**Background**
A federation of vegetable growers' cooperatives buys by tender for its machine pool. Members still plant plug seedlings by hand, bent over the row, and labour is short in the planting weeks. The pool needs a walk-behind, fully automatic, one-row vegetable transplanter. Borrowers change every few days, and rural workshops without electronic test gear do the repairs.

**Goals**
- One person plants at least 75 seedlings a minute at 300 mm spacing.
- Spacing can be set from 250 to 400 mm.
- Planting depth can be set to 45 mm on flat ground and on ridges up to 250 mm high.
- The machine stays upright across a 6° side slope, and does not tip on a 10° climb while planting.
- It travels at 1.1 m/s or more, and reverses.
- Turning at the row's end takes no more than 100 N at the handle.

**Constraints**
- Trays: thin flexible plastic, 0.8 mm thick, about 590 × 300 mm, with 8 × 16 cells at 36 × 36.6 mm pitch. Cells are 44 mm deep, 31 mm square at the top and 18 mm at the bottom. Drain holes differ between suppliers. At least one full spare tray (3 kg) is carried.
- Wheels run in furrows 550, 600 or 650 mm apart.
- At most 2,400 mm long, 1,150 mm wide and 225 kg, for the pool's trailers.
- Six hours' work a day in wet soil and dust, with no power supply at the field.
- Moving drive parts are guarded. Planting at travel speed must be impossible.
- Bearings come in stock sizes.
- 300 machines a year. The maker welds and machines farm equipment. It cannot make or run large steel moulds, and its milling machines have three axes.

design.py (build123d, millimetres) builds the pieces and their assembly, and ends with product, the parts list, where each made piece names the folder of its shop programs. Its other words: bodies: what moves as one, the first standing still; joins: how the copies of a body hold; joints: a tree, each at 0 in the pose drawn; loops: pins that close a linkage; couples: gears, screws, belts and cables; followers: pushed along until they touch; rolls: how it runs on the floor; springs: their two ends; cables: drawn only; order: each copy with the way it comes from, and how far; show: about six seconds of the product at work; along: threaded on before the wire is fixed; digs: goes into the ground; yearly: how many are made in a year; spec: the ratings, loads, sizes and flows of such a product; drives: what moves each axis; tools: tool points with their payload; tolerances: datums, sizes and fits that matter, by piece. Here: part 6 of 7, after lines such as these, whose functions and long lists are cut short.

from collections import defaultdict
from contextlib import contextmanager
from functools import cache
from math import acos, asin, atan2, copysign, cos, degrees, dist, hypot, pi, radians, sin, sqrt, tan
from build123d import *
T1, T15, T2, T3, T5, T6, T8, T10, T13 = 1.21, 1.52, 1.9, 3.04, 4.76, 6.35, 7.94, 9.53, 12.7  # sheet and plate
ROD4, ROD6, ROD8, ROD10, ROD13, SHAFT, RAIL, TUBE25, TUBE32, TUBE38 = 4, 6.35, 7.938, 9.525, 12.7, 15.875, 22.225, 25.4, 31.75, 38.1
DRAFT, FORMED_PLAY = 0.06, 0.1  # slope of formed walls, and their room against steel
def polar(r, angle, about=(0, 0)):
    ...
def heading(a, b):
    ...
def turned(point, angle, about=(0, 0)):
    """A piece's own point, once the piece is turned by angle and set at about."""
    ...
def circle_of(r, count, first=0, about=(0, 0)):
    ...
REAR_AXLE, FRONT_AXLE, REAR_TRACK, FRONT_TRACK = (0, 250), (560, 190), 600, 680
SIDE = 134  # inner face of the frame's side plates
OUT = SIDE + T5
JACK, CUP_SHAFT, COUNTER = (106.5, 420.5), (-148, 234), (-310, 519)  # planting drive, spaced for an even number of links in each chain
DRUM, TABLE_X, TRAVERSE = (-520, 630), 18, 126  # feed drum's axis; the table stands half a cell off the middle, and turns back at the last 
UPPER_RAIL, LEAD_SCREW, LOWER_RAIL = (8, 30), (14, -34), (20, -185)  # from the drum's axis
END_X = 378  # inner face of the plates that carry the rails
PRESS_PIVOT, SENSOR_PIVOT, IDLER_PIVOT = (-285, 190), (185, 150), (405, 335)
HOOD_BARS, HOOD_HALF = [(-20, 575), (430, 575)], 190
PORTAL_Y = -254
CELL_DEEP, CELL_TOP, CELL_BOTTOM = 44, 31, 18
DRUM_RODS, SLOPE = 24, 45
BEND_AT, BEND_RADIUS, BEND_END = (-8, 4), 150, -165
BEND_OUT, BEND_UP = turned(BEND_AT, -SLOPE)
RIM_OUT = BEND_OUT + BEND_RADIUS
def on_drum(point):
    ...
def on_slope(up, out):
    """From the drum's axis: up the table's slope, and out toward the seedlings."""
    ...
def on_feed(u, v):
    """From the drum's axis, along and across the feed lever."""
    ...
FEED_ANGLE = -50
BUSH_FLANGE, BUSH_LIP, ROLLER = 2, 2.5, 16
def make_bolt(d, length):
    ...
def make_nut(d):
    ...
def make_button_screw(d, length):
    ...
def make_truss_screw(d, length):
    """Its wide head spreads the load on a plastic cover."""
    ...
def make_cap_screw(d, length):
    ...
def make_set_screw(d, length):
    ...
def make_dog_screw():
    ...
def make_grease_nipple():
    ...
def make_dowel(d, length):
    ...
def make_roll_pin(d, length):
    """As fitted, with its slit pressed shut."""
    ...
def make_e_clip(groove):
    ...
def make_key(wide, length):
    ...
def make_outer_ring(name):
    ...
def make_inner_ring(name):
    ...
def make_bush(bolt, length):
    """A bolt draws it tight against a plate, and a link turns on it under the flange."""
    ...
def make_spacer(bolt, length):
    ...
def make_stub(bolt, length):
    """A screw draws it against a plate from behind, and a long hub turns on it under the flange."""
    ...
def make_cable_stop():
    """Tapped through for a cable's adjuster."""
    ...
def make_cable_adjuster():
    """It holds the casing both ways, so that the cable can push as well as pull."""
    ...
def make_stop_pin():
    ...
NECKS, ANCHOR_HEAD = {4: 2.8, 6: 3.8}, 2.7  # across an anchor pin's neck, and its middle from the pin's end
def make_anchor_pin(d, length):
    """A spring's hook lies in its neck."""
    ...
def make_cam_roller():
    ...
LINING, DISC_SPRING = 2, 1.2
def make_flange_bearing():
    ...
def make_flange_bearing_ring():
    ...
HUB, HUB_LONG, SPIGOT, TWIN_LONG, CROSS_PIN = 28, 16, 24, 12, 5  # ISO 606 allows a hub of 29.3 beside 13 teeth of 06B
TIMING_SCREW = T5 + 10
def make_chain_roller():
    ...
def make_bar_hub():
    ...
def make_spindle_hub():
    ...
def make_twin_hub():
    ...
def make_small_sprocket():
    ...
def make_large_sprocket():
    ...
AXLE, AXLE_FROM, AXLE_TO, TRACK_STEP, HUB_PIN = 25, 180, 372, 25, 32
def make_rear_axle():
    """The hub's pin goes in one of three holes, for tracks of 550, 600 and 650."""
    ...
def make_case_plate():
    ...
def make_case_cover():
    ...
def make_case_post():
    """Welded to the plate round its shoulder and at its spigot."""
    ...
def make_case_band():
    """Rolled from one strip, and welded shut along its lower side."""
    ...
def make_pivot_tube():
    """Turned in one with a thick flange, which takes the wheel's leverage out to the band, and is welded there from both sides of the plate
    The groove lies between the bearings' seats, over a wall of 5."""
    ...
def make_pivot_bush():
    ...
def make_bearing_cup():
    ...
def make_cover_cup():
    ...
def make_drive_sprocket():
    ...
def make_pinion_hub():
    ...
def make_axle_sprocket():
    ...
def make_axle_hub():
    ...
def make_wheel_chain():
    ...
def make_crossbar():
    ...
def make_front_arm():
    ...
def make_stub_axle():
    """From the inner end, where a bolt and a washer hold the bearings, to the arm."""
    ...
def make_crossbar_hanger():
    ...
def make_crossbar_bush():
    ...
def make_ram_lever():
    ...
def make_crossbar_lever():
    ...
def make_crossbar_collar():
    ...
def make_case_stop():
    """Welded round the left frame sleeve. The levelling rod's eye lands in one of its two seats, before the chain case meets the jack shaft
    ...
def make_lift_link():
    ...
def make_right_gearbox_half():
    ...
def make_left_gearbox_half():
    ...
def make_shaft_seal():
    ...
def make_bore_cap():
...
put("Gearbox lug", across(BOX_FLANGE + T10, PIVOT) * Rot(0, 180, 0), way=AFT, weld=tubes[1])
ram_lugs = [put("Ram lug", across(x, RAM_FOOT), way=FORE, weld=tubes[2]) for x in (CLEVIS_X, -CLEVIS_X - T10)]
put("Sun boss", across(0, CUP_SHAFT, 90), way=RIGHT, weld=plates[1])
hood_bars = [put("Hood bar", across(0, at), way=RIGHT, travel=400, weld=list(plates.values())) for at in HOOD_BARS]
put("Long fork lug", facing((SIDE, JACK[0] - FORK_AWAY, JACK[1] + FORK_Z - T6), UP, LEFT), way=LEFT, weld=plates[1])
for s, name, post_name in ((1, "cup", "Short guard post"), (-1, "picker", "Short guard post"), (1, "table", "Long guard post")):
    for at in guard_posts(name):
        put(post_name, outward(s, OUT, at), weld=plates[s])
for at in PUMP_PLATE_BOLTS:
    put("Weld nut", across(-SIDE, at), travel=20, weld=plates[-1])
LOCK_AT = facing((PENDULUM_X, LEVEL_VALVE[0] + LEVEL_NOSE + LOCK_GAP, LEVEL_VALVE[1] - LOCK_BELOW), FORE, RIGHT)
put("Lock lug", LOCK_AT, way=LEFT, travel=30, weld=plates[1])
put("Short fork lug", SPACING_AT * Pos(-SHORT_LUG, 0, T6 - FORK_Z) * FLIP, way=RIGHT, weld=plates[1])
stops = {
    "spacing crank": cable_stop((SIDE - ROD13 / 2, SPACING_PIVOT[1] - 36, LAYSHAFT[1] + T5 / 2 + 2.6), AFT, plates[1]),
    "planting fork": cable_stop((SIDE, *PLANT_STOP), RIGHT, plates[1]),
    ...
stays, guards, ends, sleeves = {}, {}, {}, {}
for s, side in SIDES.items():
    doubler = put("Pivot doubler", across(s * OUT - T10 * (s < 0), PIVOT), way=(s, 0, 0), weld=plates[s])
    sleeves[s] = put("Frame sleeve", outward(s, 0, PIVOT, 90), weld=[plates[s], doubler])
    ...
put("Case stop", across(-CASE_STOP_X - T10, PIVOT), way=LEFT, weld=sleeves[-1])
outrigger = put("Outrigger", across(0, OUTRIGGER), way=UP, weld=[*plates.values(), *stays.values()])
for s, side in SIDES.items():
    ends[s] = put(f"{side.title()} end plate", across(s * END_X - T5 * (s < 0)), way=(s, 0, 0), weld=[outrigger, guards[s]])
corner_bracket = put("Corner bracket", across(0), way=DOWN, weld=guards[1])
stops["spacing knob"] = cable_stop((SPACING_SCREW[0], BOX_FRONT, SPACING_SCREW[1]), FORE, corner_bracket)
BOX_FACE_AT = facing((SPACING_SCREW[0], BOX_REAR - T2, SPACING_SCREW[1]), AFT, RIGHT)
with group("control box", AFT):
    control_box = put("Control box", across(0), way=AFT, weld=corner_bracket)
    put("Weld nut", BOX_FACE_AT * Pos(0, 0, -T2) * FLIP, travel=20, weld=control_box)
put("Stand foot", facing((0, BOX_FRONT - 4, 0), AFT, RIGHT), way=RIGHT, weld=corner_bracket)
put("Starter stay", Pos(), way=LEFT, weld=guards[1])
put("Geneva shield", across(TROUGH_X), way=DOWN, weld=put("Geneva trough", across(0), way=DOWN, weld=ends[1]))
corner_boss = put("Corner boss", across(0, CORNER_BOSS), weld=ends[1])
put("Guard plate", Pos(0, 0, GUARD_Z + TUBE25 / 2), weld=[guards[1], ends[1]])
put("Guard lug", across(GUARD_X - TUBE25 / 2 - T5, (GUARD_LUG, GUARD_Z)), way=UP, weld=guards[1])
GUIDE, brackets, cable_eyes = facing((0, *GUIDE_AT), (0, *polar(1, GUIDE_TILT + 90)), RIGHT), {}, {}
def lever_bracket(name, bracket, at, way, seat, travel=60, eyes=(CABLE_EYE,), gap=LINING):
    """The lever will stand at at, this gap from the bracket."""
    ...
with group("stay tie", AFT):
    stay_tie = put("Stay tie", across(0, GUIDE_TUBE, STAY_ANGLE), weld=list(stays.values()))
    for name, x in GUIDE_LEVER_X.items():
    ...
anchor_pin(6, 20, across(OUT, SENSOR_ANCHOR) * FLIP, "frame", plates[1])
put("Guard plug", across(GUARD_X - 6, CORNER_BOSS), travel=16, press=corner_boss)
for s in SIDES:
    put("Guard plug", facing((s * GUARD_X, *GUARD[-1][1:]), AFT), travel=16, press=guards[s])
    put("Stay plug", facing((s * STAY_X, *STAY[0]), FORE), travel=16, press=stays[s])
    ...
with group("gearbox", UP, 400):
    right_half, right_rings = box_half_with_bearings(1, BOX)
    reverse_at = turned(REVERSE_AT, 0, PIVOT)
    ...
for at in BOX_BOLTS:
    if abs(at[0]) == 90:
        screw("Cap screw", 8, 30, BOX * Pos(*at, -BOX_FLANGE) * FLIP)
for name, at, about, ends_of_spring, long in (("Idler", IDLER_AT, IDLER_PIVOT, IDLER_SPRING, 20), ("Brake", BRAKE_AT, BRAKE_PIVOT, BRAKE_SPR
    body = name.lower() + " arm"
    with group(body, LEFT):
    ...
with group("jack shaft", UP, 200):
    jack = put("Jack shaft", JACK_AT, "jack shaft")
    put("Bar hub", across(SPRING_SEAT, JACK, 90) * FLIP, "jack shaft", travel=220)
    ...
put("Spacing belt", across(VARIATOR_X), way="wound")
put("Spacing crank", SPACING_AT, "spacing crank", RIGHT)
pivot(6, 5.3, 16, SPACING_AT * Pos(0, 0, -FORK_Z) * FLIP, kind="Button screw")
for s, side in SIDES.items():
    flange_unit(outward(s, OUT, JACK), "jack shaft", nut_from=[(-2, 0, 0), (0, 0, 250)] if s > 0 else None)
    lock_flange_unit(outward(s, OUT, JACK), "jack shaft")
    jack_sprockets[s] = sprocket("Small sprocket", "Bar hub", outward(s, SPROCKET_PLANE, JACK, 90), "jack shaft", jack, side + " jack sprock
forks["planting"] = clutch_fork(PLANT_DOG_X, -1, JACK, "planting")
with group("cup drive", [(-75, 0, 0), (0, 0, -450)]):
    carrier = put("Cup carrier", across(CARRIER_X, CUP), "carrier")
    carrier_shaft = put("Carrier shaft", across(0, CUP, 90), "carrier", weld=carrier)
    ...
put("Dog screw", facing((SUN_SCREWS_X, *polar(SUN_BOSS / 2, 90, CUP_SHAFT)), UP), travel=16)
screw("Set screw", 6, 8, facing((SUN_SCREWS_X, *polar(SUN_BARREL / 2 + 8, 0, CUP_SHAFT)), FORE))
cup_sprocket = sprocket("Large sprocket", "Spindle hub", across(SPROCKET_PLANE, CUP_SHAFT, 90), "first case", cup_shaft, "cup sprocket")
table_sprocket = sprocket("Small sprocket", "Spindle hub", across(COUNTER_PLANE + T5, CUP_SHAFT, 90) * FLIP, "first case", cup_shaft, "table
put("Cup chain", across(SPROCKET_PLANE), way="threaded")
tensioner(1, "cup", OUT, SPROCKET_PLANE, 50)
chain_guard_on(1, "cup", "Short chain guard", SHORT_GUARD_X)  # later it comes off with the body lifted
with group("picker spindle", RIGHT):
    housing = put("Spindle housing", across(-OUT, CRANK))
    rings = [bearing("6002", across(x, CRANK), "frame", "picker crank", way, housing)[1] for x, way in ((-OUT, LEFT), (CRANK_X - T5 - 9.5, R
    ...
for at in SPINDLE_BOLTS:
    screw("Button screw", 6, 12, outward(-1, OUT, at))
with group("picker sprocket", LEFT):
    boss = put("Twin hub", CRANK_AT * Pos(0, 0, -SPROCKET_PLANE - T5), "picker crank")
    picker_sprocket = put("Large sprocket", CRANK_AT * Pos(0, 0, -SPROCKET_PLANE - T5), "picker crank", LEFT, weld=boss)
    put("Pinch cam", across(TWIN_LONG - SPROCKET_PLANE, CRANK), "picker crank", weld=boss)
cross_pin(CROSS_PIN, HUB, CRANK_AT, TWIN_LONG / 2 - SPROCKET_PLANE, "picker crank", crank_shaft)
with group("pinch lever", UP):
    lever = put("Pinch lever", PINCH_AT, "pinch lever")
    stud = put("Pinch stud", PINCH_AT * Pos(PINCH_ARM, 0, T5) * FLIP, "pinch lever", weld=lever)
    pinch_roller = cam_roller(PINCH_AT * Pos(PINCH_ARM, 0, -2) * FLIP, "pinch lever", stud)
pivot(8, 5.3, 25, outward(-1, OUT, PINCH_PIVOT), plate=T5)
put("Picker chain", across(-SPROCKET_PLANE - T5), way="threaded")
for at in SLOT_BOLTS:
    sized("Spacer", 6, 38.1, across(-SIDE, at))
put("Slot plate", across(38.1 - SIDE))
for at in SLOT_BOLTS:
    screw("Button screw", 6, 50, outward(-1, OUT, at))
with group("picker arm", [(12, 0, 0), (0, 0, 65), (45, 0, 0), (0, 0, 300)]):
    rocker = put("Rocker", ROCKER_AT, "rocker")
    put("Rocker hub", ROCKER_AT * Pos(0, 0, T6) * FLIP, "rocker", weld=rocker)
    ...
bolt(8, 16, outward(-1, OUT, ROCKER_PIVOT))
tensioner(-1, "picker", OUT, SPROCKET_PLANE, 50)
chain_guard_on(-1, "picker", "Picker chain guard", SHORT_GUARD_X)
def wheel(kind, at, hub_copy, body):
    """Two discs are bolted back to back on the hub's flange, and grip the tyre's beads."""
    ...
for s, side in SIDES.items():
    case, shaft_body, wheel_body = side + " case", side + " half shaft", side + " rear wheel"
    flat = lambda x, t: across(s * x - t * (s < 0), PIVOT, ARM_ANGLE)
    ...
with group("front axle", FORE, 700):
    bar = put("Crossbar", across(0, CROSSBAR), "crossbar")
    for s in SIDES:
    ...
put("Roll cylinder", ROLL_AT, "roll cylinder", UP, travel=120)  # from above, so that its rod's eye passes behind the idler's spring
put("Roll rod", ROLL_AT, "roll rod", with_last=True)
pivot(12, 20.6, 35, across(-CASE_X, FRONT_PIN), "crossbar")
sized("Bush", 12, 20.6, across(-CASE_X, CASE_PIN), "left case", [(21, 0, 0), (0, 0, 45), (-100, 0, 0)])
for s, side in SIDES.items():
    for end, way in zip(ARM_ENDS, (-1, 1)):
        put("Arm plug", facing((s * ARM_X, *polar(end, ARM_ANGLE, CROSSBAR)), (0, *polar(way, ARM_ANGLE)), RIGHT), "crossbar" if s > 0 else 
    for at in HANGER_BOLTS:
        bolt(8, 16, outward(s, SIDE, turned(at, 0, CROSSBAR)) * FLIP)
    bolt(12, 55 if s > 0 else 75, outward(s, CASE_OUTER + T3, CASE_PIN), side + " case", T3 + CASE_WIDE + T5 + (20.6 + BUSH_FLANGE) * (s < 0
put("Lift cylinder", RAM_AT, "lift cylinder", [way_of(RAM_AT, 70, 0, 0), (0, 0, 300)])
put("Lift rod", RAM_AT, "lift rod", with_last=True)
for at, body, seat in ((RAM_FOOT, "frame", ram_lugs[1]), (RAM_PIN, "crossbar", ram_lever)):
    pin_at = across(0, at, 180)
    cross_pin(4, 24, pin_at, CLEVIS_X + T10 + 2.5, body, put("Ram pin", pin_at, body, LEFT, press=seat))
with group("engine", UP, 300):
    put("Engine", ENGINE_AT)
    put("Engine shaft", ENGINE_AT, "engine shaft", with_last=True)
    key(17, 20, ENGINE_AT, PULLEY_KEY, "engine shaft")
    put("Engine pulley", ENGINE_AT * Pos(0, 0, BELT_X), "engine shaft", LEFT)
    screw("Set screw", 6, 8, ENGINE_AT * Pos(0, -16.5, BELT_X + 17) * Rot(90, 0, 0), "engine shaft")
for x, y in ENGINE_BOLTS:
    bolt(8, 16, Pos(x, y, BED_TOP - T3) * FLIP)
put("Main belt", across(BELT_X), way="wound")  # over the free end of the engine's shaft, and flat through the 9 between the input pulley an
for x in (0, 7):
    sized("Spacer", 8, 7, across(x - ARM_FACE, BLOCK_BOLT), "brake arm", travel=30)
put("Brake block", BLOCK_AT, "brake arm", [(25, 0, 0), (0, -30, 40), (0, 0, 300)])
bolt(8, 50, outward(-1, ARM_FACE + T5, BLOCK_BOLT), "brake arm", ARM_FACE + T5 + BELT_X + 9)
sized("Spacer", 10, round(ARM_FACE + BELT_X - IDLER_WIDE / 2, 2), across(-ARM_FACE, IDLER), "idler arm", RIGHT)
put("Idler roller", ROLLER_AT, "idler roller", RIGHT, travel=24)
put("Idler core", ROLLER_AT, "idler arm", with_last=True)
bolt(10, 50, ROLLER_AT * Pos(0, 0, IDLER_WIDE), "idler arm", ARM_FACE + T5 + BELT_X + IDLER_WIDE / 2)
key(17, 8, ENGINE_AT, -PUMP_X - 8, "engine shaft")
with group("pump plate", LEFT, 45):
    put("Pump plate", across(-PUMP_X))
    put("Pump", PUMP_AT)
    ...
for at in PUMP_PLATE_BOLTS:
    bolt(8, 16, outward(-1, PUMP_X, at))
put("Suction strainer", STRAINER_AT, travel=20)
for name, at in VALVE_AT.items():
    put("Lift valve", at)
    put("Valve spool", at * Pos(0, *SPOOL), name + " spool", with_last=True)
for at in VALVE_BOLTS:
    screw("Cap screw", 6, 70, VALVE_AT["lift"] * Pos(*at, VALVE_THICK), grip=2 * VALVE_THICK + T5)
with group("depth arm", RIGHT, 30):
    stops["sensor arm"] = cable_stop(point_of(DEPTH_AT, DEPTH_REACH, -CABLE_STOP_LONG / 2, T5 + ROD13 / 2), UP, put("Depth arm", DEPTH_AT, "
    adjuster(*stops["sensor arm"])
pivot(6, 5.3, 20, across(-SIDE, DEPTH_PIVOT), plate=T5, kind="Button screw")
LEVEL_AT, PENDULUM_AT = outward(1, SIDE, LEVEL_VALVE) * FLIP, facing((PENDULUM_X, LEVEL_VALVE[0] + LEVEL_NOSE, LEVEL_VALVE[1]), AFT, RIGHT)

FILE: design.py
with group("levelling valve", [(-20, 0, 0), (0, 0, -200)]):
    put("Levelling valve", LEVEL_AT)
    spindle = put("Levelling spindle", PENDULUM_AT, "pendulum", with_last=True)
    with group("pendulum", FORE):
        arm = put("Pendulum arm", PENDULUM_AT, "pendulum")
        put("Pendulum hub", PENDULUM_AT, "pendulum", weld=arm)
        put("Pendulum weight", PENDULUM_AT * Pos(0, -PENDULUM), "pendulum", travel=140, weld=arm)
    cross_pin(LEVEL_PIN, LEVEL_HUB, PENDULUM_AT, T5 + HUB_LONG / 2, "pendulum", spindle)
for at in LEVEL_BOLTS:
    bolt(6, 16, outward(1, OUT, turned(at, 0, LEVEL_VALVE)))
put("Pendulum lock", LOCK_AT, travel=20)
put("Lock pin", LOCK_AT, "pendulum lock", with_last=True)

# ---------------------------------------------------------------- rollers
press_axles = {s: facing((s * PRESS_X, *PRESS_AT), (s * cos(radians(PRESS_TILT)), 0, -sin(radians(PRESS_TILT))), (0, 1, 0)) for s in SIDES}
with group("press rollers", DOWN):
    tube = put("Arm tube", across(0, PRESS_PIVOT), "press arm")
    for s, side in SIDES.items():
        crank = put("Press crank", across(s * ARM_CRANK_X - T5 * (s > 0), PRESS_PIVOT), "press arm", (s, 0, 0), weld=tube)
        anchor_pin(6, 16, outward(s, ARM_CRANK_X, PRESS_SPRING_FROM[1:]) * FLIP, "press arm", crank)
        arm, at = put(f"{side.title()} press arm", Pos(), "press arm", (0, *polar(1, PRESS_ROOT)), weld=tube), press_axles[s]
        body, inward = side + " press roller", way_of(at, 0, 0, -1)
        off_axle = lambda by: [way_of(at, 0, 0, -by), (0, -150, 150)]
        roll_pin(4, 24, at * Pos(-12, 0, PRESS_PINS[1]) * Rot(0, 90, 0), "press arm", arm)
        put("Thrust washer", at * Pos(0, 0, PRESS_HUB[1] + BUSH_LIP + 0.1), "press arm", off_axle(82))
        with group(body, off_axle(78)):
            boss = put("Press hub", at, body)
            middle = at * Pos(0, 0, sum(PRESS_HUB) / 2)
            dish = put("Press roller", middle * Pos(0, 0, -PRESS_HALF), body, inward, weld=boss)
            put("Press roller", middle * Pos(0, 0, PRESS_HALF) * FLIP, body, way_of(at), weld=[boss, dish])
            for seat in (at * Pos(0, 0, PRESS_HUB[0] - BUSH_LIP), at * Pos(0, 0, PRESS_HUB[1] + BUSH_LIP) * FLIP):
                put("Screw bush", seat, body, way_of(seat, 0, 0, -1), press=boss)
        put("Thrust washer", at * Pos(0, 0, PRESS_HUB[0] - BUSH_LIP - 0.1 - SHIM), "press arm", off_axle(15))
        roll_pin(4, 24, at * Pos(-12, 0, PRESS_PINS[0]) * Rot(0, 90, 0), "press arm", arm)
    put("Pivot rod", across(0, PRESS_PIVOT), travel=300)

with group("ridge roller", DOWN):
    tube = put("Arm tube", across(0, SENSOR_PIVOT), "sensor arm")
    put("Arm crank", across(T5 - ARM_CRANK_X, SENSOR_PIVOT) * Rot(0, 180, 0), "sensor arm", weld=tube)
    lever = put("Sensor lever", across(ARM_CRANK_X - T5, SENSOR_PIVOT), "sensor arm", weld=tube)
    arm = put("Sensor arm", Pos(), "sensor arm", DOWN, weld=tube)
    anchor_pin(6, 16, across(ARM_CRANK_X, SENSOR_SPRING[0][1:]) * FLIP, "sensor arm", lever)
    roll_pin(4, 24, facing((SENSOR_HALF + 2.5, SENSOR_AT[0] - 12, SENSOR_AT[1]), FORE), "sensor arm", arm)
    put("Ridge roller", across(0, SENSOR_AT), "ridge roller", LEFT, travel=170)
    roll_pin(4, 24, facing((-SENSOR_HALF - 2.5, SENSOR_AT[0] - 12, SENSOR_AT[1]), FORE), "sensor arm", arm)
    put("Pivot rod", across(0, SENSOR_PIVOT), travel=300)
for s in SIDES:
    for at in (PRESS_PIVOT, SENSOR_PIVOT):
        bolt(8, 20, outward(s, OUT, at))
    hook_on("Press", *[(s * x, y, z) for x, y, z in (PRESS_SPRING_FROM, PRESS_SPRING_TO)], "frame", (-s, 0, 0))
hook_on("Sensor", *SENSOR_SPRING, "frame", [(-38, 0, 0), (0, 0, -300)])

# ---------------------------------------------------------------- table
TABLE = across(TABLE_X, DRUM)
FEED, BEND = TABLE * Rot(0, 0, FEED_ANGLE), TABLE * Pos(*BEND_AT) * Rot(0, 0, SLOPE)


def on_table(s, x, at=(0, 0)):
    return TABLE * Pos(*at, s * x) * Rot(90 - 90 * s, 0, 0)


def table_plate(s, x, t):
    return TABLE * Pos(0, 0, s * x - t * (s < 0))


with group("table", UP, 400):
    with group("drum", UP):
        rings = {1: put("Drum ring", table_plate(1, RING_X, T3), "drum")}
        drum_rods = [put("Drum rod", TABLE * Pos(*at), "drum", LEFT, weld=rings[1]) for at in circle_of(ROD_RADIUS, DRUM_RODS, FIRST_ROD)]
        rings[-1] = put("Drum ring", table_plate(-1, RING_X, T3), "drum", LEFT, weld=drum_rods)
        for s in SIDES:
            put("Ratchet" if s > 0 else "Star wheel", FEED * Pos(0, 0, s * RATCHET_X - T8 * (s < 0)), "drum", (s, 0, 0), weld=rings[s])
    ties = [put("Tie rod", TABLE * Pos(*at), "table", (0, *polar(1, heading((0, 0), at)))) for at in TIES] + [put("Tie rod", TABLE * Pos(*GUIDE_TIE), "table", AFT)]
    floor_ties = [put("Tie rod", TABLE * Pos(*at) * Rot(0, 0, SLOPE), "table", UP, travel=30) for at in FLOOR_TIES]
    for s, side in SIDES.items():
        with group(side + " tray guide", (s, 0, 0)):
            rail_copy = put(f"{side.title()} side guide", BEND, "table", (s, 0, 0), weld=[*ties, floor_ties[0]])
            put("Tray ledge", BEND * Pos(0, 0, s * (SIDE_GUIDE_X - ROD6 / 2)), "table", (-s, 0, 0), weld=rail_copy)
            put("Tray guide", BEND * Pos(0, 0, s * (SIDE_GUIDE_X - ROD6 / 2)), "table", (-s, 0, 0), weld=[rail_copy, *ties])
    for s, side in SIDES.items():
        with group(side + " table side", (s, 0, 0)):
            plate = put(f"{side.title()} table side", table_plate(s, TABLE_SIDE, T3), "table", (s, 0, 0))
            at = on_table(s, 0, on_feed(*PAWL_PIN))
            if s < 0:
                stud = put("Jumper stud", at, "table", RIGHT, weld=plate)
            else:
                put("Pawl stop", on_table(s, 0, on_feed(*PAWL_STOP)), "table", LEFT, weld=plate)
            put("Drum journal", table_plate(s, JOURNAL_FROM, TABLE_SIDE - JOURNAL_FROM), "table", (-s, 0, 0))
            for at_screw in JOURNAL_SCREWS:
                screw("Button screw", 6, 20, on_table(s, TABLE_OUT, at_screw), "table")
            put("Rail bush", on_table(s, TABLE_OUT - 8, LOWER_RAIL), "table", press=plate)
            if s > 0:
                with group("feed lever", RIGHT):
                    lever = put("Feed lever", FEED * Pos(0, 0, TABLE_OUT + 0.2), "feed lever")
                    stud = put("Feed pawl stud", at, "feed lever", LEFT, weld=lever)
                pivot(8, 5.3, 20, on_table(1, TABLE_OUT, on_feed(*FEED_PIVOT)), "table", T3)
                for at_post in COVER_POSTS:
                    put("Feed cover post", on_table(1, TABLE_OUT, at_post), "table")
                    screw("Button screw", 6, 12, on_table(1, TABLE_SIDE, at_post) * FLIP, "table")
            catch, hook = ("Pawl", PAWL_HOOK) if s > 0 else ("Jumper", JUMPER_HOOK)
            anchor_pin(6, 16, on_table(s, TABLE_OUT + 4, on_feed(*SPRING_PIN)) * FLIP, "table", plate)
            hook_on(catch, *[(TABLE_X + s * x, *on_drum(on_feed(*at))) for x, at in ((PAWL_X + 10 - ANCHOR_HEAD, hook), (TABLE_OUT - 12 + ANCHOR_HEAD, SPRING_PIN))], "table", (-s, 0, 0))
            with group(catch.lower(), (-s, 0, 0)):
                anchor_pin(4, 10, on_table(s, PAWL_X, on_feed(*hook)), catch.lower(), put(catch, FEED * Pos(0, 0, s * PAWL_X - T5 * (s < 0)), catch.lower()))
            put("Circlip", at * Pos(0, 0, PAWL_X - 1.25), "feed lever" if s > 0 else "table", (-s, 0, 0), snap=stud)
        for at in TIES + FLOOR_TIES:
            screw("Button screw", 6, 16, on_table(s, TABLE_OUT, at), "table")
    BACK_AT = facing((TABLE_X, *on_drum(on_slope(0, BACK_RIM))), (0, *polar(-1, SLOPE)), RIGHT)
    FLOOR_AT = facing((TABLE_X, *on_drum(on_slope(0, FLOOR_OUT))), (0, *polar(1, SLOPE)), LEFT)
    put("Table floor", FLOOR_AT, "table", way_of(FLOOR_AT, 0, 1, 0), travel=250)
    for x in FLOOR_SCREWS:
        for up in FLOOR_RODS:
            screw("Button screw", 4, 12, FLOOR_AT * Pos(x, up), "table")
    put("Back plate", BACK_AT, "table", way_of(FLOOR_AT, 0, 1, 0), travel=300)
    for s, side in SIDES.items():
        put("Cheek", table_plate(s, TABLE_OUT, T2), "table", (s, 0, 0))
        for at in CHEEK_BOLTS:
            screw("Button screw", 6, 12, on_table(s, TABLE_OUT + T2, at), "table", T2 + T3)
        for at in BACK_SCREWS:
            screw("Button screw", 6, 16, on_table(s, TABLE_OUT + T2, at), "table", T2 + 5)
        put(f"{side.title()} tray guard", TABLE * Pos(0, 0, s * TABLE_OUT) * Rot(0, 0, SLOPE), "table", (s, 0, 0))
        for at in GUARD_BOLTS:
            screw("Button screw", 6, 12, on_table(s, TABLE_OUT + T2, at), "table", T2 + T3)
    with group("table hoop", (0, *polar(1, heading(HOOP_END, HOOP_AT)))):
        hoop = put("Table hoop", Pos(TABLE_X, *DRUM), "table")
        put("Hoop grip", Pos(TABLE_X, *DRUM), "table", weld=hoop)
        FLAP_AT = facing((TABLE_X, *on_drum(polar(HOOP_TUBE / 2, FLAP_ANGLE + 90, HOOP_AT))), (0, *polar(1, FLAP_ANGLE + 90)), RIGHT)
        for at in [FLAP_AT * Pos(x, 0) * FLIP for x in FLAP_SCREWS] + [on_table(s, TABLE_OUT, at) for s in SIDES for at in HOOP_BOLTS]:
            put("Hoop sleeve", at, "table", weld=hoop, travel=25)
        for s in SIDES:
            put("Hoop plug", facing((TABLE_X + s * HOOP_X, *on_drum(HOOP_END)), (0, *polar(1, heading(HOOP_AT, HOOP_END)))), "table", travel=16, press=hoop)
        put("Tray flap", FLAP_AT, "table")
        for x in FLAP_SCREWS:
            screw("Button screw", 6, 35, FLAP_AT * Pos(x, 0, 2), "table", 2 + HOOP_TUBE)
    for s in SIDES:
        for at in HOOP_BOLTS:
            screw("Button screw", 6, 35, on_table(s, TABLE_OUT + HOOP_TUBE, at), "table", HOOP_TUBE + T3, [(-s * 13.5, 0, 0), (0, 0, 20), (0, -90, 0), (s * 120, 0, 0)])
    sized("Spacer", 6, LONG_SPACER, on_table(1, TABLE_OUT, PAN_SCREW), "table")
    sized("Spacer", 6, round(COVER_DEEP - COVER_SEAT, 1), on_table(1, COVER_X + COVER_SEAT - 2, COVER_POSTS[1]), "table")
    put("Feed cover", TABLE * Pos(0, 0, COVER_X), "table")
    screw("Button screw", 6, 50, on_table(1, COVER_X + FEED_PAN_DEEP, PAN_SCREW), "table", 2 + LONG_SPACER + T3)
    for at, high, long in zip(COVER_POSTS, (COVER_SEAT, COVER_DEEP), (12, 20)):
        screw("Truss screw", 6, long, on_table(1, COVER_X + high, at), "table")
    put("Upper rail", across(0, on_drum(UPPER_RAIL)), travel=650)
    put("Lower rail", across(0, on_drum(LOWER_RAIL)), travel=650)
for s in SIDES:
    for at in (UPPER_RAIL, LOWER_RAIL):
        bolt(8, 20, outward(s, END_X + T5, on_drum(at)))
SCREW_AT = across(0, on_drum(LEAD_SCREW))
put("Screw bush", SCREW_AT * Pos(0, 0, END_X - BUSH_LIP), way=LEFT, press=ends[1])
lead_screw = put("Lead screw", SCREW_AT, "lead screw", LEFT, travel=850)
put("Lead nut", on_table(-1, TABLE_OUT, LEAD_SCREW), "table", with_last=True)
for at in NUT_SCREWS:
    screw("Cap screw", 4, 60, on_table(-1, TABLE_OUT + NUT_LONG, at), "table")
flange_unit(outward(-1, END_X + T5, on_drum(LEAD_SCREW)), "lead screw")
lock_flange_unit(outward(-1, END_X + T5, on_drum(LEAD_SCREW)), "lead screw")
with group("screw sprocket", RIGHT, 30):
    screw_sprocket = put("Small sprocket", SCREW_AT * Pos(0, 0, GENEVA_X + T5) * FLIP, "lead screw", weld=put("Timing hub", SCREW_AT * Pos(0, 0, GENEVA_X), "lead screw"))
for angle in (0, -90):
    screw("Set screw", 6, 8, SCREW_AT * Rot(0, 0, angle) * Pos(SHAFT / 2 + 8, 0, GENEVA_X + TIMING_SCREW) * Rot(0, 90, 0), "lead screw")

# ---------------------------------------------------------------- counter shaft and Geneva drive
COUNTER_AT = across(0, COUNTER, 180 - GENEVA_LEAD)
counter_seats = [across(OUT, COUNTER, 90), across(END_X, COUNTER, 90) * FLIP]
flange_unit(counter_seats[0], "counter shaft", heads_behind=True)  # the low heads leave 3 of room to the stop disc and its pawl
flange_unit(counter_seats[1], "counter shaft")
counter_hub = COUNTER_AT * Pos(0, 0, COUNTER_PLANE + T5) * FLIP
with group("counter sprocket", UP):
    counter_sprocket = put("Small sprocket", counter_hub * Pos(0, 0, T5) * FLIP, "counter shaft", weld=put("Bar hub", counter_hub, "counter shaft"))
counter = put("Counter shaft", COUNTER_AT, "counter shaft", travel=300)
cross_pin(CROSS_PIN, HUB, counter_hub, T5 + HUB_LONG / 2, "counter shaft", counter)
for at in counter_seats:
    lock_flange_unit(at, "counter shaft")
stop_hub, STOP_AT = COUNTER_AT * Pos(0, 0, STOP_X + T5) * FLIP, across(STOP_X, STOP_PIVOT)
with group("stop disc", LEFT, 30):
    put("Stop disc", across(STOP_X, COUNTER), "counter shaft", RIGHT, weld=put("Bar hub", stop_hub, "counter shaft"))
cross_pin(CROSS_PIN, HUB, stop_hub, T5 + HUB_LONG / 2, "counter shaft", counter)
sized("Spacer", 8, STOP_SPACER, across(SIDE, STOP_PIVOT) * FLIP, travel=20)
with group("stop pawl", LEFT, 30):
    anchor_pin(6, 16, across(STOP_X + T5, STOP_SPRING[0][1:]) * FLIP, "stop pawl", put("Stop pawl", STOP_AT, "stop pawl"))
pivot(8, 5.3, 30, across(SIDE - STOP_SPACER, STOP_PIVOT) * FLIP, plate=STOP_SPACER + T5, kind="Cap screw")
anchor_pin(6, 30, across(OUT, STOP_ANCHOR) * FLIP, "frame", plates[1])
hook_on("Stop", *STOP_SPRING, "frame", LEFT)
put("Table chain", across(COUNTER_PLANE), way="threaded")
tensioner(1, "table", OUT, COUNTER_PLANE + 0.1, 90)
chain_guard_on(1, "table", "Long chain guard", LONG_GUARD_X, [(27, 0, 0), (0, *polar(-60, heading(CUP_SHAFT, COUNTER))), (0, -40, -400)])
GENEVA_AT, WHEEL_X = across(0, GENEVA), GENEVA_X + T5 + TWIN_LONG
put("Screw bush", GENEVA_AT * Pos(0, 0, END_X - BUSH_LIP), way=LEFT, travel=15, press=ends[1])
put("Screw bush", GENEVA_AT * Pos(0, 0, SIDE - BUSH_LIP), way=LEFT, travel=15, press=plates[1])
cam_hubs = [GENEVA_AT * Pos(0, 0, x) for x in CAM_HUBS]
for k, (x, hub_at) in enumerate(zip(FEED_CAMS, cam_hubs)):
    with group(SIDES[2 * k - 1] + " feed cam", (0, *polar(1, 60)) if k else DOWN, 40):
        put("Feed cam", across(x, GENEVA, FEED_ANGLE + 270), "Geneva wheel", weld=put("Cam hub", hub_at, "Geneva wheel"))  # three steps before it lifts
put("Cam hub", cam_hubs[2], "Geneva wheel", UP, travel=40)
geneva_shaft = put("Geneva shaft", GENEVA_AT, "Geneva wheel", [(-420, 0, 0), (0, 250, 430)])
for hub_at in cam_hubs:
    cross_pin(CROSS_PIN, HUB, hub_at, HUB_LONG / 2, "Geneva wheel", geneva_shaft)
sized("Spacer", 16, 5.3, GENEVA_AT * Pos(0, 0, GENEVA_X - 5.3), "Geneva wheel", [(30, 0, 0), (0, 0, 60)])
OUT_OF_TROUGH = [(26, 0, 0), (0, 0, 120)]
with group("Geneva wheel", OUT_OF_TROUGH):
    boss = put("Geneva hub", GENEVA_AT * Pos(0, 0, GENEVA_X), "Geneva wheel")
    geneva_sprocket = put("Large sprocket", GENEVA_AT * Pos(0, 0, GENEVA_X), "Geneva wheel", LEFT, weld=boss)
    put("Geneva wheel", GENEVA_AT * Pos(0, 0, WHEEL_X), "Geneva wheel", weld=boss)
cross_pin(CROSS_PIN, HUB, GENEVA_AT * Rot(0, 0, 180), GENEVA_X + T5 + TWIN_LONG / 2, "Geneva wheel", geneva_shaft)
put("Screw chain", across(GENEVA_X), way="threaded")
tensioner(1, "screw", END_X + T5, GENEVA_X, 35)
with group("Geneva driver", OUT_OF_TROUGH):
    boss = put("Bar hub", COUNTER_AT * Pos(0, 0, WHEEL_X + 0.5 + T5) * FLIP, "counter shaft")
    lock = put("Geneva lock", COUNTER_AT * Pos(0, 0, WHEEL_X + 0.5), "counter shaft", weld=boss)
    crank = put("Geneva crank", COUNTER_AT * Pos(0, 0, WHEEL_X + 0.5 + T5), "counter shaft", weld=lock)
    geneva_pin = put("Geneva pin", COUNTER_AT * Pos(GENEVA_THROW, 0, WHEEL_X), "counter shaft", weld=crank)
cross_pin(CROSS_PIN, HUB, COUNTER_AT * Rot(0, 0, 180), WHEEL_X + 0.5 - HUB_LONG / 2, "counter shaft", counter)
for at in DRIVE_COVER_POSTS:
    put("Drive cover post", across(DRIVE_COVER_X, at))
    screw("Button screw", 6, 16, across(END_X, at) * FLIP)
for y, z in DRIVE_SCREWS:
    put("Drive cover tab", facing((DRIVE_COVER_X, y, z), AFT, RIGHT), way=UP)
    screw("Button screw", 6, 20, across(DRIVE_COVER_X + T5, (y, z - DRIVE_TAB_DROP)), grip=2 * T5)
put("Drive cover", Pos(DRIVE_COVER_X + FORMED_PLAY, 0, DRIVE_RIM), travel=250)
for at in DRIVE_COVER_POSTS:
    screw("Truss screw", 6, 12, across(DRIVE_COVER_X + FORMED_PLAY + DRIVE_POST + 0.85, at))
for at in DRIVE_SCREWS:
    screw("Truss screw", 6, 8, Pos(DRIVE_COVER_X + DRIVE_SCREW_OUT, *at))

# ---------------------------------------------------------------- wheels
for s, side in SIDES.items():
    at, body = outward(s, REAR_TRACK / 2, REAR_AXLE, 90), side + " rear wheel"
    with group(body, (s, 0, 0), 120):
        wheel("Rear", at * Rot(0, 0, 180), put("Rear hub", at, body), body)
    bolt(8, 50, at * Pos(0, 17.5, HUB_PIN) * Rot(-90, 0, 0), body, 35)
    at, body, arm_body = outward(s, FRONT_TRACK / 2, FRONT_AXLE), side + " front wheel", "crossbar" if s > 0 else "left arm"
    with group(body, [(-s * 72, 0, 0), (0, 0, -400)]):
        boss = put("Front hub", at, body)
        wheel("Front", at * Rot(0, 0, 90), boss, body)
        for z, way in ((-28, -s), (18, s)):
            bearing("6003", at * Pos(0, 0, z), body, arm_body, (way, 0, 0), boss, stubs[s])
    put("Axle washer", at * Pos(0, 0, -28) * FLIP, arm_body)
    bolt(8, 16, at * Pos(0, 0, -28 - T3) * FLIP, arm_body)


# ---------------------------------------------------------------- handle, levers and console
def lever_on(name, copy, *way):
    """Two disc springs under a lock nut press the lever on a lining, which keeps it where it is set; the nut sets the friction."""
    at = brackets[name][0]
    levers[name] = at, put("Friction lining", at * Pos(0, 0, -LINING), travel=10)
    body, path = name + " lever", [(5, 0, 0), *(way or [(0, 0, 160)])]
    if name in STALKS:
        stalk_at = at * Rot(0, 0, STALKS[name][0]) * Pos(STALKS[name][1], 0, T5 / 2)
        along, with_ball = way_of(stalk_at, 1, 0, 0), name != "planting clutch"
        with group(body, path):
            stalk = put("Lever stalk" if with_ball else "Planting stalk", stalk_at, body, along, weld=put(copy, at, body))
            if with_ball:
                put("Ball knob", stalk_at * Pos(STALK_LONG - BALL_SOCKET, 0) * Rot(0, 90, 0), body, along, press=stalk)
    else:
        put(copy, at, body, path)
    bolt(10, 30, at * Pos(0, 0, -LINING - T5) * FLIP)
    for k in (0, 1):
        put("Disc spring", at * Pos(0, 0, T5 + k * DISC_SPRING), travel=20)
    nut(10, at * Pos(0, 0, T5 + 2 * DISC_SPRING), travel=18)


levers, grips = {}, {}
put("Lever guide", GUIDE * Pos(0, 0, -GUIDE_SKIRT))
for name, x in GUIDE_LEVER_X.items():
    for at in GUIDE_SCREWS:
        screw("Truss screw", 6, 8, GUIDE * Pos(x - T5 / 2 - LINING, 0, GUIDE_TOP) * Pos(*at))
    lever_on(name, name.title() + " lever", way_of(GUIDE, 0, -30, 170), way_of(GUIDE, 0, -150, 0))
put("Gear latch", LATCH_AT * Pos(0, 0, 0.4 - LINING), "gear latch", travel=15)
pivot(6, 5.3, 20, LATCH_AT * Pos(*LATCH_PIVOT, -LINING), plate=T5, kind="Button screw")
with group("handle", UP):
    beam = put("Handle beam", across(0, (BEAM_Y, HANDLE_Z)))
    for s in SIDES:
        put("Handle lug", across(s * (OUT - T5 / 2) - T5 / 2), way=(s, 0, 0), travel=170, weld=beam)
    handle_loop = put("Handle loop", Pos(), way=AFT, weld=beam)
    put("Console tab", across(POD_SCREW[0] - T5), way=AFT, weld=beam)
    for at in BRIDGE_SCREWS:
        put("Bridge post", Pos(*at), weld=beam)
    for name, x in LEVER_X.items():
        lever_bracket(name, "Lever bracket", across(x - T5 / 2, LEVER_PIVOT), AFT, beam, eyes=[CABLE_EYE, SHORT_EYE][:1 + name.endswith("clutch")])
    for s, side in SIDES.items():
        grips[s] = across(s * HANDLE_X + T5 / 2 + 0.2, GRIP_PIVOT)
        lever_bracket(side + " grip", "Grip bracket", grips[s], DOWN, handle_loop, eyes=[GRIP_EYE], gap=0.2)
        for y in CONSOLE_SCREWS:
            put("Console post", on_handle(s, y).location, weld=handle_loop)
    for name in ("main clutch", "lift", "throttle"):
        lever_on(name, name.capitalize() + " lever")
    for s, side in SIDES.items():
        put("Grip lever", grips[s], side + " grip", [(7, 0, 0), (0, 0, -80)])
        pivot(6, 5.3, 20, grips[s] * Pos(0, 0, -0.2), plate=T5, kind="Button screw")
for s in SIDES:
    for at in STAY_BOLTS:
        bolt(8, 50, outward(s, OUT + TUBE32, at), grip=TUBE32 + T5, nut_from=[(2, 0, 0), (0, -30, -150), (0, -350, 0)] if s < 0 else None)
for name, stop in stops.items():
    if name != "sensor arm":
        adjuster(*stop, [(0, 60, 0), (0, 0, 180)] if name == "throttle" else None)
with group("console", UP, 200):
    shell_copy = put("Console", Pos(0, 0, CONSOLE_RIM))
    for name, x in KNOB_X.items():
        put("Stop switch" if name == "stop" else "Pull knob", on_bridge(x).location, snap=shell_copy)
for s in SIDES:
    for y in CONSOLE_SCREWS:
        screw("Truss screw", 6, 12, on_handle(s, y).offset(CONSOLE_POST + CONSOLE_WALL + 0.4).location)
screw("Truss screw", 6, 8, across(POD_SCREW[0] + CONSOLE_WALL + 1.45, POD_SCREW[1:]))
for at in BRIDGE_SCREWS:
    screw("Truss screw", 6, 12, Pos(*at, CONSOLE_RIM + BRIDGE_TOP))
lever_on("planting clutch", "Planting lever")
for name, copy, knob, line, deep in (("main clutch", "Main clutch lever", "Red grip", [(0, 0), MAIN_TIP], 40), ("gear", "Gear lever", "Slim grip", GEAR_TIP, 40), ("depth", "Depth lever", "Ball knob", DEPTH_TIP, BALL_SOCKET)):
    put(knob, levers[name][0] * Pos(*line[1], T5 / 2) * Rot(0, 0, heading(*line) - 90) * Rot(-90, 0, 0) * Pos(0, 0, -deep), name + " lever", press=copy + "-1")
KNOB_AT = BOX_FACE_AT * Pos(0, 0, T6 + KNOB_GAP)
with group("spacing knob", AFT):
    put("White knob", KNOB_AT, "spacing knob")
    put("Spacing lever", KNOB_AT * Pos(0, 0, -T6) * Rot(0, 0, KNOB_LEVER[1]), "spacing knob", FORE, travel=34)
put("Starter handle", facing(Vector(*STARTER_STAY[2]) - (Vector(*STARTER_STAY[2]) - Vector(*STARTER_STAY[1])).normalized() * 9, Vector(*STARTER_STAY[2]) - Vector(*STARTER_STAY[1]), RIGHT), rests="Starter stay-1")

# ---------------------------------------------------------------- hood, racks and trays
put("Portal", across(0), way=AFT, travel=20)
for s in SIDES:
    for x, z in PORTAL_BOLTS:
        screw("Truss screw", 6, 8, facing((s * x, PORTAL_Y, z), AFT))
with group("hood", UP, 300):
    put("Hood", Pos(0, 0, HOOD_RIM))
    put("Smoked cover", Pos(0, 0, DOME_RIM), way=DOWN, travel=150)
    for at in DOME_SCREWS:
        screw("Button screw", 6, 16, Pos(*at, DOME_RIM + DOME_TONGUE + HOOD_WALL + 0.5), grip=HOOD_WALL + DOME_WALL + 0.5)
for s, side in SIDES.items():
    for at in HOOD_BARS:
        sized("Spacer", 8, SHELF_ARM_X - HOOD_HALF, outward(s, HOOD_HALF, at))
        put("Hood pad", outward(s, SHELF_ARM_X - 3, at))
    arms_at = [facing((0, y, 0), (0, -s, 0), (s, 0, 0)) for y, _ in HOOD_BARS]
    with group(side + " shelf", (s, 0, 0)):
        rail_copy = put(f"{side.title()} shelf rail", Pos())
        for at in arms_at:
            put("Shelf arm", at, way=(s, 0, 0), weld=rail_copy)
        if s < 0:
            put("Side wire", Pos(), way=LEFT, weld=rail_copy)
        for x in SHELF_BOLT_X:
            for y, _ in HOOD_BARS:
                sized("Spacer", 6, SHELF_HIGH - SHELF_WALL, Pos(s * x, y, SHELF_UNDER))
        put("Shelf", Pos(s * sum(SHELF_X) / 2, 0, SHELF_UNDER + FORMED_PLAY))
        for x in SHELF_BOLT_X:
            for y, _ in HOOD_BARS:
                screw("Truss screw", 6, 20, Pos(s * x, y, SHELF_UNDER + FORMED_PLAY + SHELF_HIGH))
    for at in HOOD_BARS:
        bolt(8, 25, outward(s, SHELF_ARM_X + T6, at))

with group("top rack", UP, 150):
    foot = put("Rack foot", Pos(0, PORTAL_Y - 18, RACK_FOOT))
    rods = [put("Rack rod", Pos(s * RACK_X, 0, 0), weld=foot) for s in SIDES]
    for y in LOOPS:
        half = put("Rack loop", Pos(0, y, RACK_Z + ROD8), weld=rods[0])
        put("Rack loop", Pos(0, y + LOOP_LONG, RACK_Z + ROD8) * Rot(0, 0, 180), weld=[rods[1], half])
for s in SIDES:
    bolt(6, 16, Pos(s * PORTAL_BOLT_X, PORTAL_Y - 18, RACK_FOOT + T3), grip=T2 + T3)
SPARE_TRAY_AT = Pos(0, TRAY_Y, RACK_Z + ROD8 / 2 + CELL_DEEP)
TABLE_TRAY_AT = facing((TABLE_X, *on_drum(on_slope(BEND_UP, RIM_OUT))), (0, *polar(1, SLOPE)), LEFT)
spare_tray = put("Spare tray", SPARE_TRAY_AT, rests=rods)
table_tray = put("Table tray", TABLE_TRAY_AT, "tray", "threaded")
tray_bend = put("Table tray bend", TABLE_TRAY_AT, "tray bend", with_last=True)
for tray, at, rows, body in ((spare_tray, SPARE_TRAY_AT, FLAT_ROWS, "frame"), (tray_bend, TABLE_TRAY_AT, BENT_ROWS[-1:], "tray bend"), (table_tray, TABLE_TRAY_AT, SLOPE_ROWS[:-3], "tray")):
    for k, row in enumerate(rows):
        put("Seedling row", at * row * Rot(0, 0, 180 * k), body, rests=tray)


if __name__ == "__main__":
    assembly = Compound(children=[
        *[at * make_right_side_plate() for at in places["Right side plate"]],  # Right side plate
        *[at * make_cross_tube() for at in places["Cross tube"]],  # Cross tube
        *[at * make_engine_bed() for at in places["Engine bed"]],  # Engine bed
        *[at * make_left_side_plate() for at in places["Left side plate"]],  # Left side plate
        *[at * make_gearbox_lug() for at in places["Gearbox lug"]],  # Gearbox lug
        *[at * make_ram_lug() for at in places["Ram lug"]],  # Ram lug
        *[at * make_sun_boss() for at in places["Sun boss"]],  # Sun boss
        *[at * make_hood_bar() for at in places["Hood bar"]],  # Hood bar
        *[at * make_long_fork_lug() for at in places["Long fork lug"]],  # Long fork lug
        *[at * make_short_guard_post() for at in places["Short guard post"]],  # Short guard post
        *[at * make_long_guard_post() for at in places["Long guard post"]],  # Long guard post
        *[at * make_weld_nut() for at in places["Weld nut"]],  # Weld nut
        *[at * make_lock_lug() for at in places["Lock lug"]],  # Lock lug
        *[at * make_cable_stop() for at in places["Cable stop"]],  # Cable stop
        *[at * make_pivot_doubler() for at in places["Pivot doubler"]],  # Pivot doubler
        *[at * make_frame_sleeve() for at in places["Frame sleeve"]],  # Frame sleeve
        *[at * make_stop_pin() for at in places["Stop pin"]],  # Stop pin
        *[at * make_short_fork_lug() for at in places["Short fork lug"]],  # Short fork lug
        *[at * make_portal_lug() for at in places["Portal lug"]],  # Portal lug
        *[at * make_handle_stay() for at in places["Handle stay"]],  # Handle stay
        *[at * make_stay_sleeve() for at in places["Stay sleeve"]],  # Stay sleeve
        *[at * make_right_guard() for at in places["Right guard"]],  # Right guard
        *[at * make_left_guard() for at in places["Left guard"]],  # Left guard
        *[at * make_case_stop() for at in places["Case stop"]],  # Case stop
        *[at * make_outrigger() for at in places["Outrigger"]],  # Outrigger
        *[at * make_right_end_plate() for at in places["Right end plate"]],  # Right end plate
        *[at * make_left_end_plate() for at in places["Left end plate"]],  # Left end plate
        *[at * make_corner_bracket() for at in places["Corner bracket"]],  # Corner bracket
        *[at * make_control_box() for at in places["Control box"]],  # Control box
        *[at * make_stand_foot() for at in places["Stand foot"]],  # Stand foot
        *[at * make_starter_stay() for at in places["Starter stay"]],  # Starter stay
        *[at * make_geneva_trough() for at in places["Geneva trough"]],  # Geneva trough
        *[at * make_geneva_shield() for at in places["Geneva shield"]],  # Geneva shield
        *[at * make_corner_boss() for at in places["Corner boss"]],  # Corner boss
        *[at * make_guard_plate() for at in places["Guard plate"]],  # Guard plate
        *[at * make_guard_lug() for at in places["Guard lug"]],  # Guard lug
        *[at * make_stay_tie() for at in places["Stay tie"]],  # Stay tie
        *[at * make_guide_bracket() for at in places["Guide bracket"]],  # Guide bracket
        *[at * make_guide_tab() for at in places["Guide tab"]],  # Guide tab
        *[at * make_anchor_pin(6, 20) for at in places["Anchor pin 6x20"]],  # Anchor pin 6x20
        *[at * make_guard_plug() for at in places["Guard plug"]],  # Guard plug
        *[at * make_stay_plug() for at in places["Stay plug"]],  # Stay plug
        *[at * make_edge_trim() for at in places["Edge trim"]],  # Edge trim
        *[at * make_anchor_pin(6, 16) for at in places["Anchor pin 6x16"]],  # Anchor pin 6x16
        *[at * make_pivot_bush() for at in places["Pivot bush"]],  # Pivot bush
        *[at * make_right_gearbox_half() for at in places["Right gearbox half"]],  # Right gearbox half
        *[at * make_rod_seal() for at in places["Rod seal"]],  # Rod seal
        *[at * make_shaft_seal() for at in places["Shaft seal"]],  # Shaft seal
        *[at * make_bore_cap() for at in places["Bore cap"]],  # Bore cap
        *[at * make_outer_ring("6003") for at in places["Bearing 6003 outer"]],  # Bearing 6003 outer
        *[at * make_inner_ring("6003") for at in places["Bearing 6003 inner"]],  # Bearing 6003 inner
        *[at * make_reverse_idler() for at in places["Reverse idler"]],  # Reverse idler
        *[at * make_reverse_pin() for at in places["Reverse pin"]],  # Reverse pin
        *[at * make_e_clip(9) for at in places["E-clip 9"]],  # E-clip 9
        *[at * make_layshaft() for at in places["Layshaft"]],  # Layshaft
        *[at * make_key(6, 22) for at in places["Key 6x22"]],  # Key 6x22
        *[at * make_large_gear() for at in places["Large gear"]],  # Large gear
        *[at * make_key(6, 10) for at in places["Key 6x10"]],  # Key 6x10
        *[at * make_reverse_gear() for at in places["Reverse gear"]],  # Reverse gear
        *[at * make_high_gear() for at in places["High gear"]],  # High gear
        *[at * make_output_shaft() for at in places["Output shaft"]],  # Output shaft
        *[at * make_input_shaft() for at in places["Input shaft"]],  # Input shaft
        *[at * make_cluster_gear() for at in places["Cluster gear"]],  # Cluster gear
        *[at * make_shift_collar() for at in places["Shift collar"]],  # Shift collar
        *[at * make_shift_rod() for at in places["Shift rod"]],  # Shift rod
        *[at * make_roll_pin(4, 24) for at in places["Roll pin 4x24"]],  # Roll pin 4x24
        *[at * make_dowel(6, 20) for at in places["Dowel 6x20"]],  # Dowel 6x20
        *[at * make_left_gearbox_half() for at in places["Left gearbox half"]],  # Left gearbox half
        *[at * make_cap_screw(8, 30) for at in places["Cap screw M8x30"]],  # Cap screw M8x30
        *[at * make_nut(8) for at in places["Nut M8"]],  # Nut M8
        *[at * make_oil_plug() for at in places["Oil plug"]],  # Oil plug
        *[at * make_dog_hub() for at in places["Dog hub"]],  # Dog hub
        *[at * make_roll_pin(6, 36) for at in places["Roll pin 6x36"]],  # Roll pin 6x36
        *[at * make_dog_shroud() for at in places["Dog shroud"]],  # Dog shroud
        *[at * make_detent_plunger() for at in places["Detent plunger"]],  # Detent plunger
        *[at * make_detent_ball() for at in places["Detent ball"]],  # Detent ball
        *[at * make_double_oil_union() for at in places["Double oil union"]],  # Double oil union
        *[at * make_breather() for at in places["Breather"]],  # Breather
        *[at * make_key(5, 20) for at in places["Key 5x20"]],  # Key 5x20
        *[at * make_spacing_pulley() for at in places["Spacing pulley"]],  # Spacing pulley
        *[at * make_sliding_sheave() for at in places["Sliding sheave"]],  # Sliding sheave
        *[at * make_set_screw(6, 8) for at in places["Set screw M6x8"]],  # Set screw M6x8
        *[at * make_input_pulley() for at in places["Input pulley"]],  # Input pulley
        *[at * make_idler_arm() for at in places["Idler arm"]],  # Idler arm
        *[at * make_bush(8, 5.3) for at in places["Bush M8 5.3"]],  # Bush M8 5.3
        *[at * make_bolt(8, 25) for at in places["Bolt M8x25"]],  # Bolt M8x25
        *[at * make_idler_spring() for at in places["Idler spring"]],  # Idler spring
        *[at * make_brake_arm() for at in places["Brake arm"]],  # Brake arm
        *[at * make_brake_spring() for at in places["Brake spring"]],  # Brake spring
        *[at * make_jack_shaft() for at in places["Jack shaft"]],  # Jack shaft
        *[at * make_bar_hub() for at in places["Bar hub"]],  # Bar hub
        *[at * make_roll_pin(5, 28) for at in places["Roll pin 5x28"]],  # Roll pin 5x28
        *[at * make_clutch_spring() for at in places["Clutch spring"]],  # Clutch spring
        *[at * make_dog_sleeve() for at in places["Dog sleeve"]],  # Dog sleeve
        *[at * make_retaining_ring() for at in places["Retaining ring"]],  # Retaining ring
        *[at * make_pulley_hub() for at in places["Pulley hub"]],  # Pulley hub
        *[at * make_pulley_bush() for at in places["Pulley bush"]],  # Pulley bush
        *[at * make_key(8, 25) for at in places["Key 8x25"]],  # Key 8x25
        *[at * make_sprung_pulley() for at in places["Sprung pulley"]],  # Sprung pulley
        *[at * make_sprung_sheave() for at in places["Sprung sheave"]],  # Sprung sheave
        *[at * make_spacer(16, 5.3) for at in places["Spacer M16 5.3"]],  # Spacer M16 5.3
        *[at * make_spacing_belt() for at in places["Spacing belt"]],  # Spacing belt
        *[at * make_spacing_crank() for at in places["Spacing crank"]],  # Spacing crank
        *[at * make_flange_bearing() for at in places["Flange bearing"]],  # Flange bearing
        *[at * make_flange_bearing_ring() for at in places["Flange bearing ring"]],  # Flange bearing ring
        *[at * make_bolt(6, 16) for at in places["Bolt M6x16"]],  # Bolt M6x16
        *[at * make_nut(6) for at in places["Nut M6"]],  # Nut M6
        *[at * make_set_screw(4, 5) for at in places["Set screw M4x5"]],  # Set screw M4x5
        *[at * make_small_sprocket() for at in places["Small sprocket"]],  # Small sprocket
        *[at * make_clutch_fork() for at in places["Clutch fork"]],  # Clutch fork
        *[at * make_bush(6, 5.3) for at in places["Bush M6 5.3"]],  # Bush M6 5.3
        *[at * make_cup_carrier() for at in places["Cup carrier"]],  # Cup carrier
        *[at * make_carrier_shaft() for at in places["Carrier shaft"]],  # Carrier shaft
        *[at * make_funnel() for at in places["Funnel"]],  # Funnel
        *[at * make_jaw() for at in places["Jaw"]],  # Jaw
        *[at * make_jaw_saddle() for at in places["Jaw saddle"]],  # Jaw saddle
        *[at * make_jaw_hinge() for at in places["Jaw hinge"]],  # Jaw hinge
        *[at * make_rear_jaw_arm() for at in places["Rear jaw arm"]],  # Rear jaw arm
        *[at * make_jaw_stud() for at in places["Jaw stud"]],  # Jaw stud
        *[at * make_cam_roller() for at in places["Cam roller"]],  # Cam roller
        *[at * make_e_clip(3.2) for at in places["E-clip 3.2"]],  # E-clip 3.2
        *[at * make_anchor_pin(4, 10) for at in places["Anchor pin 4x10"]],  # Anchor pin 4x10
        *[at * make_stub(6, 78.2) for at in places["Stub M6 78.2"]],  # Stub M6 78.2
        *[at * make_button_screw(6, 12) for at in places["Button screw M6x12"]],  # Button screw M6x12
        *[at * make_front_jaw_arm() for at in places["Front jaw arm"]],  # Front jaw arm
        *[at * make_jaw_spring() for at in places["Jaw spring"]],  # Jaw spring
        *[at * make_second_case() for at in places["Second case"]],  # Second case
        *[at * make_jaw_cam() for at in places["Jaw cam"]],  # Jaw cam

        *[at * make_carrier_housing() for at in places["Carrier housing"]],  # Carrier housing
        *[at * make_outer_ring("6202") for at in places["Bearing 6202 outer"]],  # Bearing 6202 outer
        *[at * make_inner_ring("6202") for at in places["Bearing 6202 inner"]],  # Bearing 6202 inner
        *[at * make_button_screw(4, 20) for at in places["Button screw M4x20"]],  # Button screw M4x20
        *[at * make_idler_pin() for at in places["Idler pin"]],  # Idler pin
        *[at * make_key(5, 8) for at in places["Key 5x8"]],  # Key 5x8
        *[at * make_carrier_gear() for at in places["Carrier gear"]],  # Carrier gear
        *[at * make_big_idler() for at in places["Big idler"]],  # Big idler
        *[at * make_second_sun() for at in places["Second sun"]],  # Second sun
        *[at * make_needle_bearing() for at in places["Needle bearing"]],  # Needle bearing
        *[at * make_second_cover() for at in places["Second cover"]],  # Second cover
        *[at * make_second_seal() for at in places["Second seal"]],  # Second seal
        *[at * make_button_screw(4, 12) for at in places["Button screw M4x12"]],  # Button screw M4x12
        *[at * make_first_case() for at in places["First case"]],  # First case
        *[at * make_cup_shaft() for at in places["Cup shaft"]],  # Cup shaft
        *[at * make_roll_pin(5, 40) for at in places["Roll pin 5x40"]],  # Roll pin 5x40
        *[at * make_elbow_shaft() for at in places["Elbow shaft"]],  # Elbow shaft
        *[at * make_small_idler() for at in places["Small idler"]],  # Small idler
        *[at * make_first_sun() for at in places["First sun"]],  # First sun
        *[at * make_outer_ring("6002") for at in places["Bearing 6002 outer"]],  # Bearing 6002 outer
        *[at * make_inner_ring("6002") for at in places["Bearing 6002 inner"]],  # Bearing 6002 inner
        *[at * make_first_cover() for at in places["First cover"]],  # First cover
        *[at * make_first_seal() for at in places["First seal"]],  # First seal
        *[at * make_dog_screw() for at in places["Dog screw"]],  # Dog screw
        *[at * make_spindle_hub() for at in places["Spindle hub"]],  # Spindle hub
        *[at * make_large_sprocket() for at in places["Large sprocket"]],  # Large sprocket
        *[at * make_cup_chain() for at in places["Cup chain"]],  # Cup chain
        *[at * make_spacer(6, 20.4) for at in places["Spacer M6 20.4"]],  # Spacer M6 20.4
        *[at * make_chain_roller() for at in places["Chain roller"]],  # Chain roller
        *[at * make_bush(6, 12.4) for at in places["Bush M6 12.4"]],  # Bush M6 12.4
        *[at * make_button_screw(6, 50) for at in places["Button screw M6x50"]],  # Button screw M6x50
        *[at * make_short_chain_guard() for at in places["Short chain guard"]],  # Short chain guard
        *[at * make_truss_screw(6, 12) for at in places["Truss screw M6x12"]],  # Truss screw M6x12
        *[at * make_spindle_housing() for at in places["Spindle housing"]],  # Spindle housing
        *[at * make_crank_shaft() for at in places["Crank shaft"]],  # Crank shaft
        *[at * make_picker_crank() for at in places["Picker crank"]],  # Picker crank
        *[at * make_crank_pin() for at in places["Crank pin"]],  # Crank pin
        *[at * make_crank_roller() for at in places["Crank roller"]],  # Crank roller
        *[at * make_circlip() for at in places["Circlip"]],  # Circlip
        *[at * make_twin_hub() for at in places["Twin hub"]],  # Twin hub
        *[at * make_pinch_cam() for at in places["Pinch cam"]],  # Pinch cam
        *[at * make_pinch_lever() for at in places["Pinch lever"]],  # Pinch lever
        *[at * make_pinch_stud() for at in places["Pinch stud"]],  # Pinch stud
        *[at * make_picker_chain() for at in places["Picker chain"]],  # Picker chain
        *[at * make_spacer(6, 38.1) for at in places["Spacer M6 38.1"]],  # Spacer M6 38.1
        *[at * make_slot_plate() for at in places["Slot plate"]],  # Slot plate
        *[at * make_rocker() for at in places["Rocker"]],  # Rocker
        *[at * make_rocker_hub() for at in places["Rocker hub"]],  # Rocker hub
        *[at * make_wrist_boss() for at in places["Wrist boss"]],  # Wrist boss
        *[at * make_wrist_shaft() for at in places["Wrist shaft"]],  # Wrist shaft
        *[at * make_follower_arm() for at in places["Follower arm"]],  # Follower arm
        *[at * make_follower_stud() for at in places["Follower stud"]],  # Follower stud
        *[at * make_claw_holder() for at in places["Claw holder"]],  # Claw holder
        *[at * make_ejector_spring() for at in places["Ejector spring"]],  # Ejector spring
        *[at * make_ejector_rod() for at in places["Ejector rod"]],  # Ejector rod
        *[at * make_ejector_fork() for at in places["Ejector fork"]],  # Ejector fork
        *[at * make_e_clip(5) for at in places["E-clip 5"]],  # E-clip 5
        *[at * make_cable_adjuster() for at in places["Cable adjuster"]],  # Cable adjuster
        *[at * make_claw_eye() for at in places["Claw eye"]],  # Claw eye
        *[at * make_claw() for at in places["Claw"]],  # Claw
        *[at * make_bush(4, 6.8) for at in places["Bush M4 6.8"]],  # Bush M4 6.8
        *[at * make_roll_pin(3, 16) for at in places["Roll pin 3x16"]],  # Roll pin 3x16
        *[at * make_stub(8, 68.2) for at in places["Stub M8 68.2"]],  # Stub M8 68.2
        *[at * make_bolt(8, 16) for at in places["Bolt M8x16"]],  # Bolt M8x16
        *[at * make_picker_chain_guard() for at in places["Picker chain guard"]],  # Picker chain guard
        *[at * make_case_plate() for at in places["Case plate"]],  # Case plate
        *[at * make_pivot_tube() for at in places["Pivot tube"]],  # Pivot tube
        *[at * make_bearing_cup() for at in places["Bearing cup"]],  # Bearing cup
        *[at * make_case_band() for at in places["Case band"]],  # Case band
        *[at * make_case_post() for at in places["Case post"]],  # Case post
        *[at * make_outer_ring("6005") for at in places["Bearing 6005 outer"]],  # Bearing 6005 outer
        *[at * make_inner_ring("6005") for at in places["Bearing 6005 inner"]],  # Bearing 6005 inner
        *[at * make_half_shaft() for at in places["Half shaft"]],  # Half shaft
        *[at * make_pinion_hub() for at in places["Pinion hub"]],  # Pinion hub
        *[at * make_drive_sprocket() for at in places["Drive sprocket"]],  # Drive sprocket
        *[at * make_axle_hub() for at in places["Axle hub"]],  # Axle hub
        *[at * make_axle_sprocket() for at in places["Axle sprocket"]],  # Axle sprocket
        *[at * make_rear_axle() for at in places["Rear axle"]],  # Rear axle
        *[at * make_roll_pin(8, 45) for at in places["Roll pin 8x45"]],  # Roll pin 8x45
        *[at * make_wheel_chain() for at in places["Wheel chain"]],  # Wheel chain
        *[at * make_case_cover() for at in places["Case cover"]],  # Case cover
        *[at * make_cover_cup() for at in places["Cover cup"]],  # Cover cup
        *[at * make_grease_nipple() for at in places["Grease nipple"]],  # Grease nipple
        *[at * make_crossbar() for at in places["Crossbar"]],  # Crossbar
        *[at * make_ram_lever() for at in places["Ram lever"]],  # Ram lever
        *[at * make_crossbar_hanger() for at in places["Crossbar hanger"]],  # Crossbar hanger
        *[at * make_crossbar_bush() for at in places["Crossbar bush"]],  # Crossbar bush
        *[at * make_crossbar_collar() for at in places["Crossbar collar"]],  # Crossbar collar
        *[at * make_crossbar_lever() for at in places["Crossbar lever"]],  # Crossbar lever
        *[at * make_front_arm() for at in places["Front arm"]],  # Front arm
        *[at * make_stub_axle() for at in places["Stub axle"]],  # Stub axle
        *[at * make_lift_link() for at in places["Lift link"]],  # Lift link
        *[at * make_bush(12, 10.1) for at in places["Bush M12 10.1"]],  # Bush M12 10.1
        *[at * make_button_screw(12, 25) for at in places["Button screw M12x25"]],  # Button screw M12x25
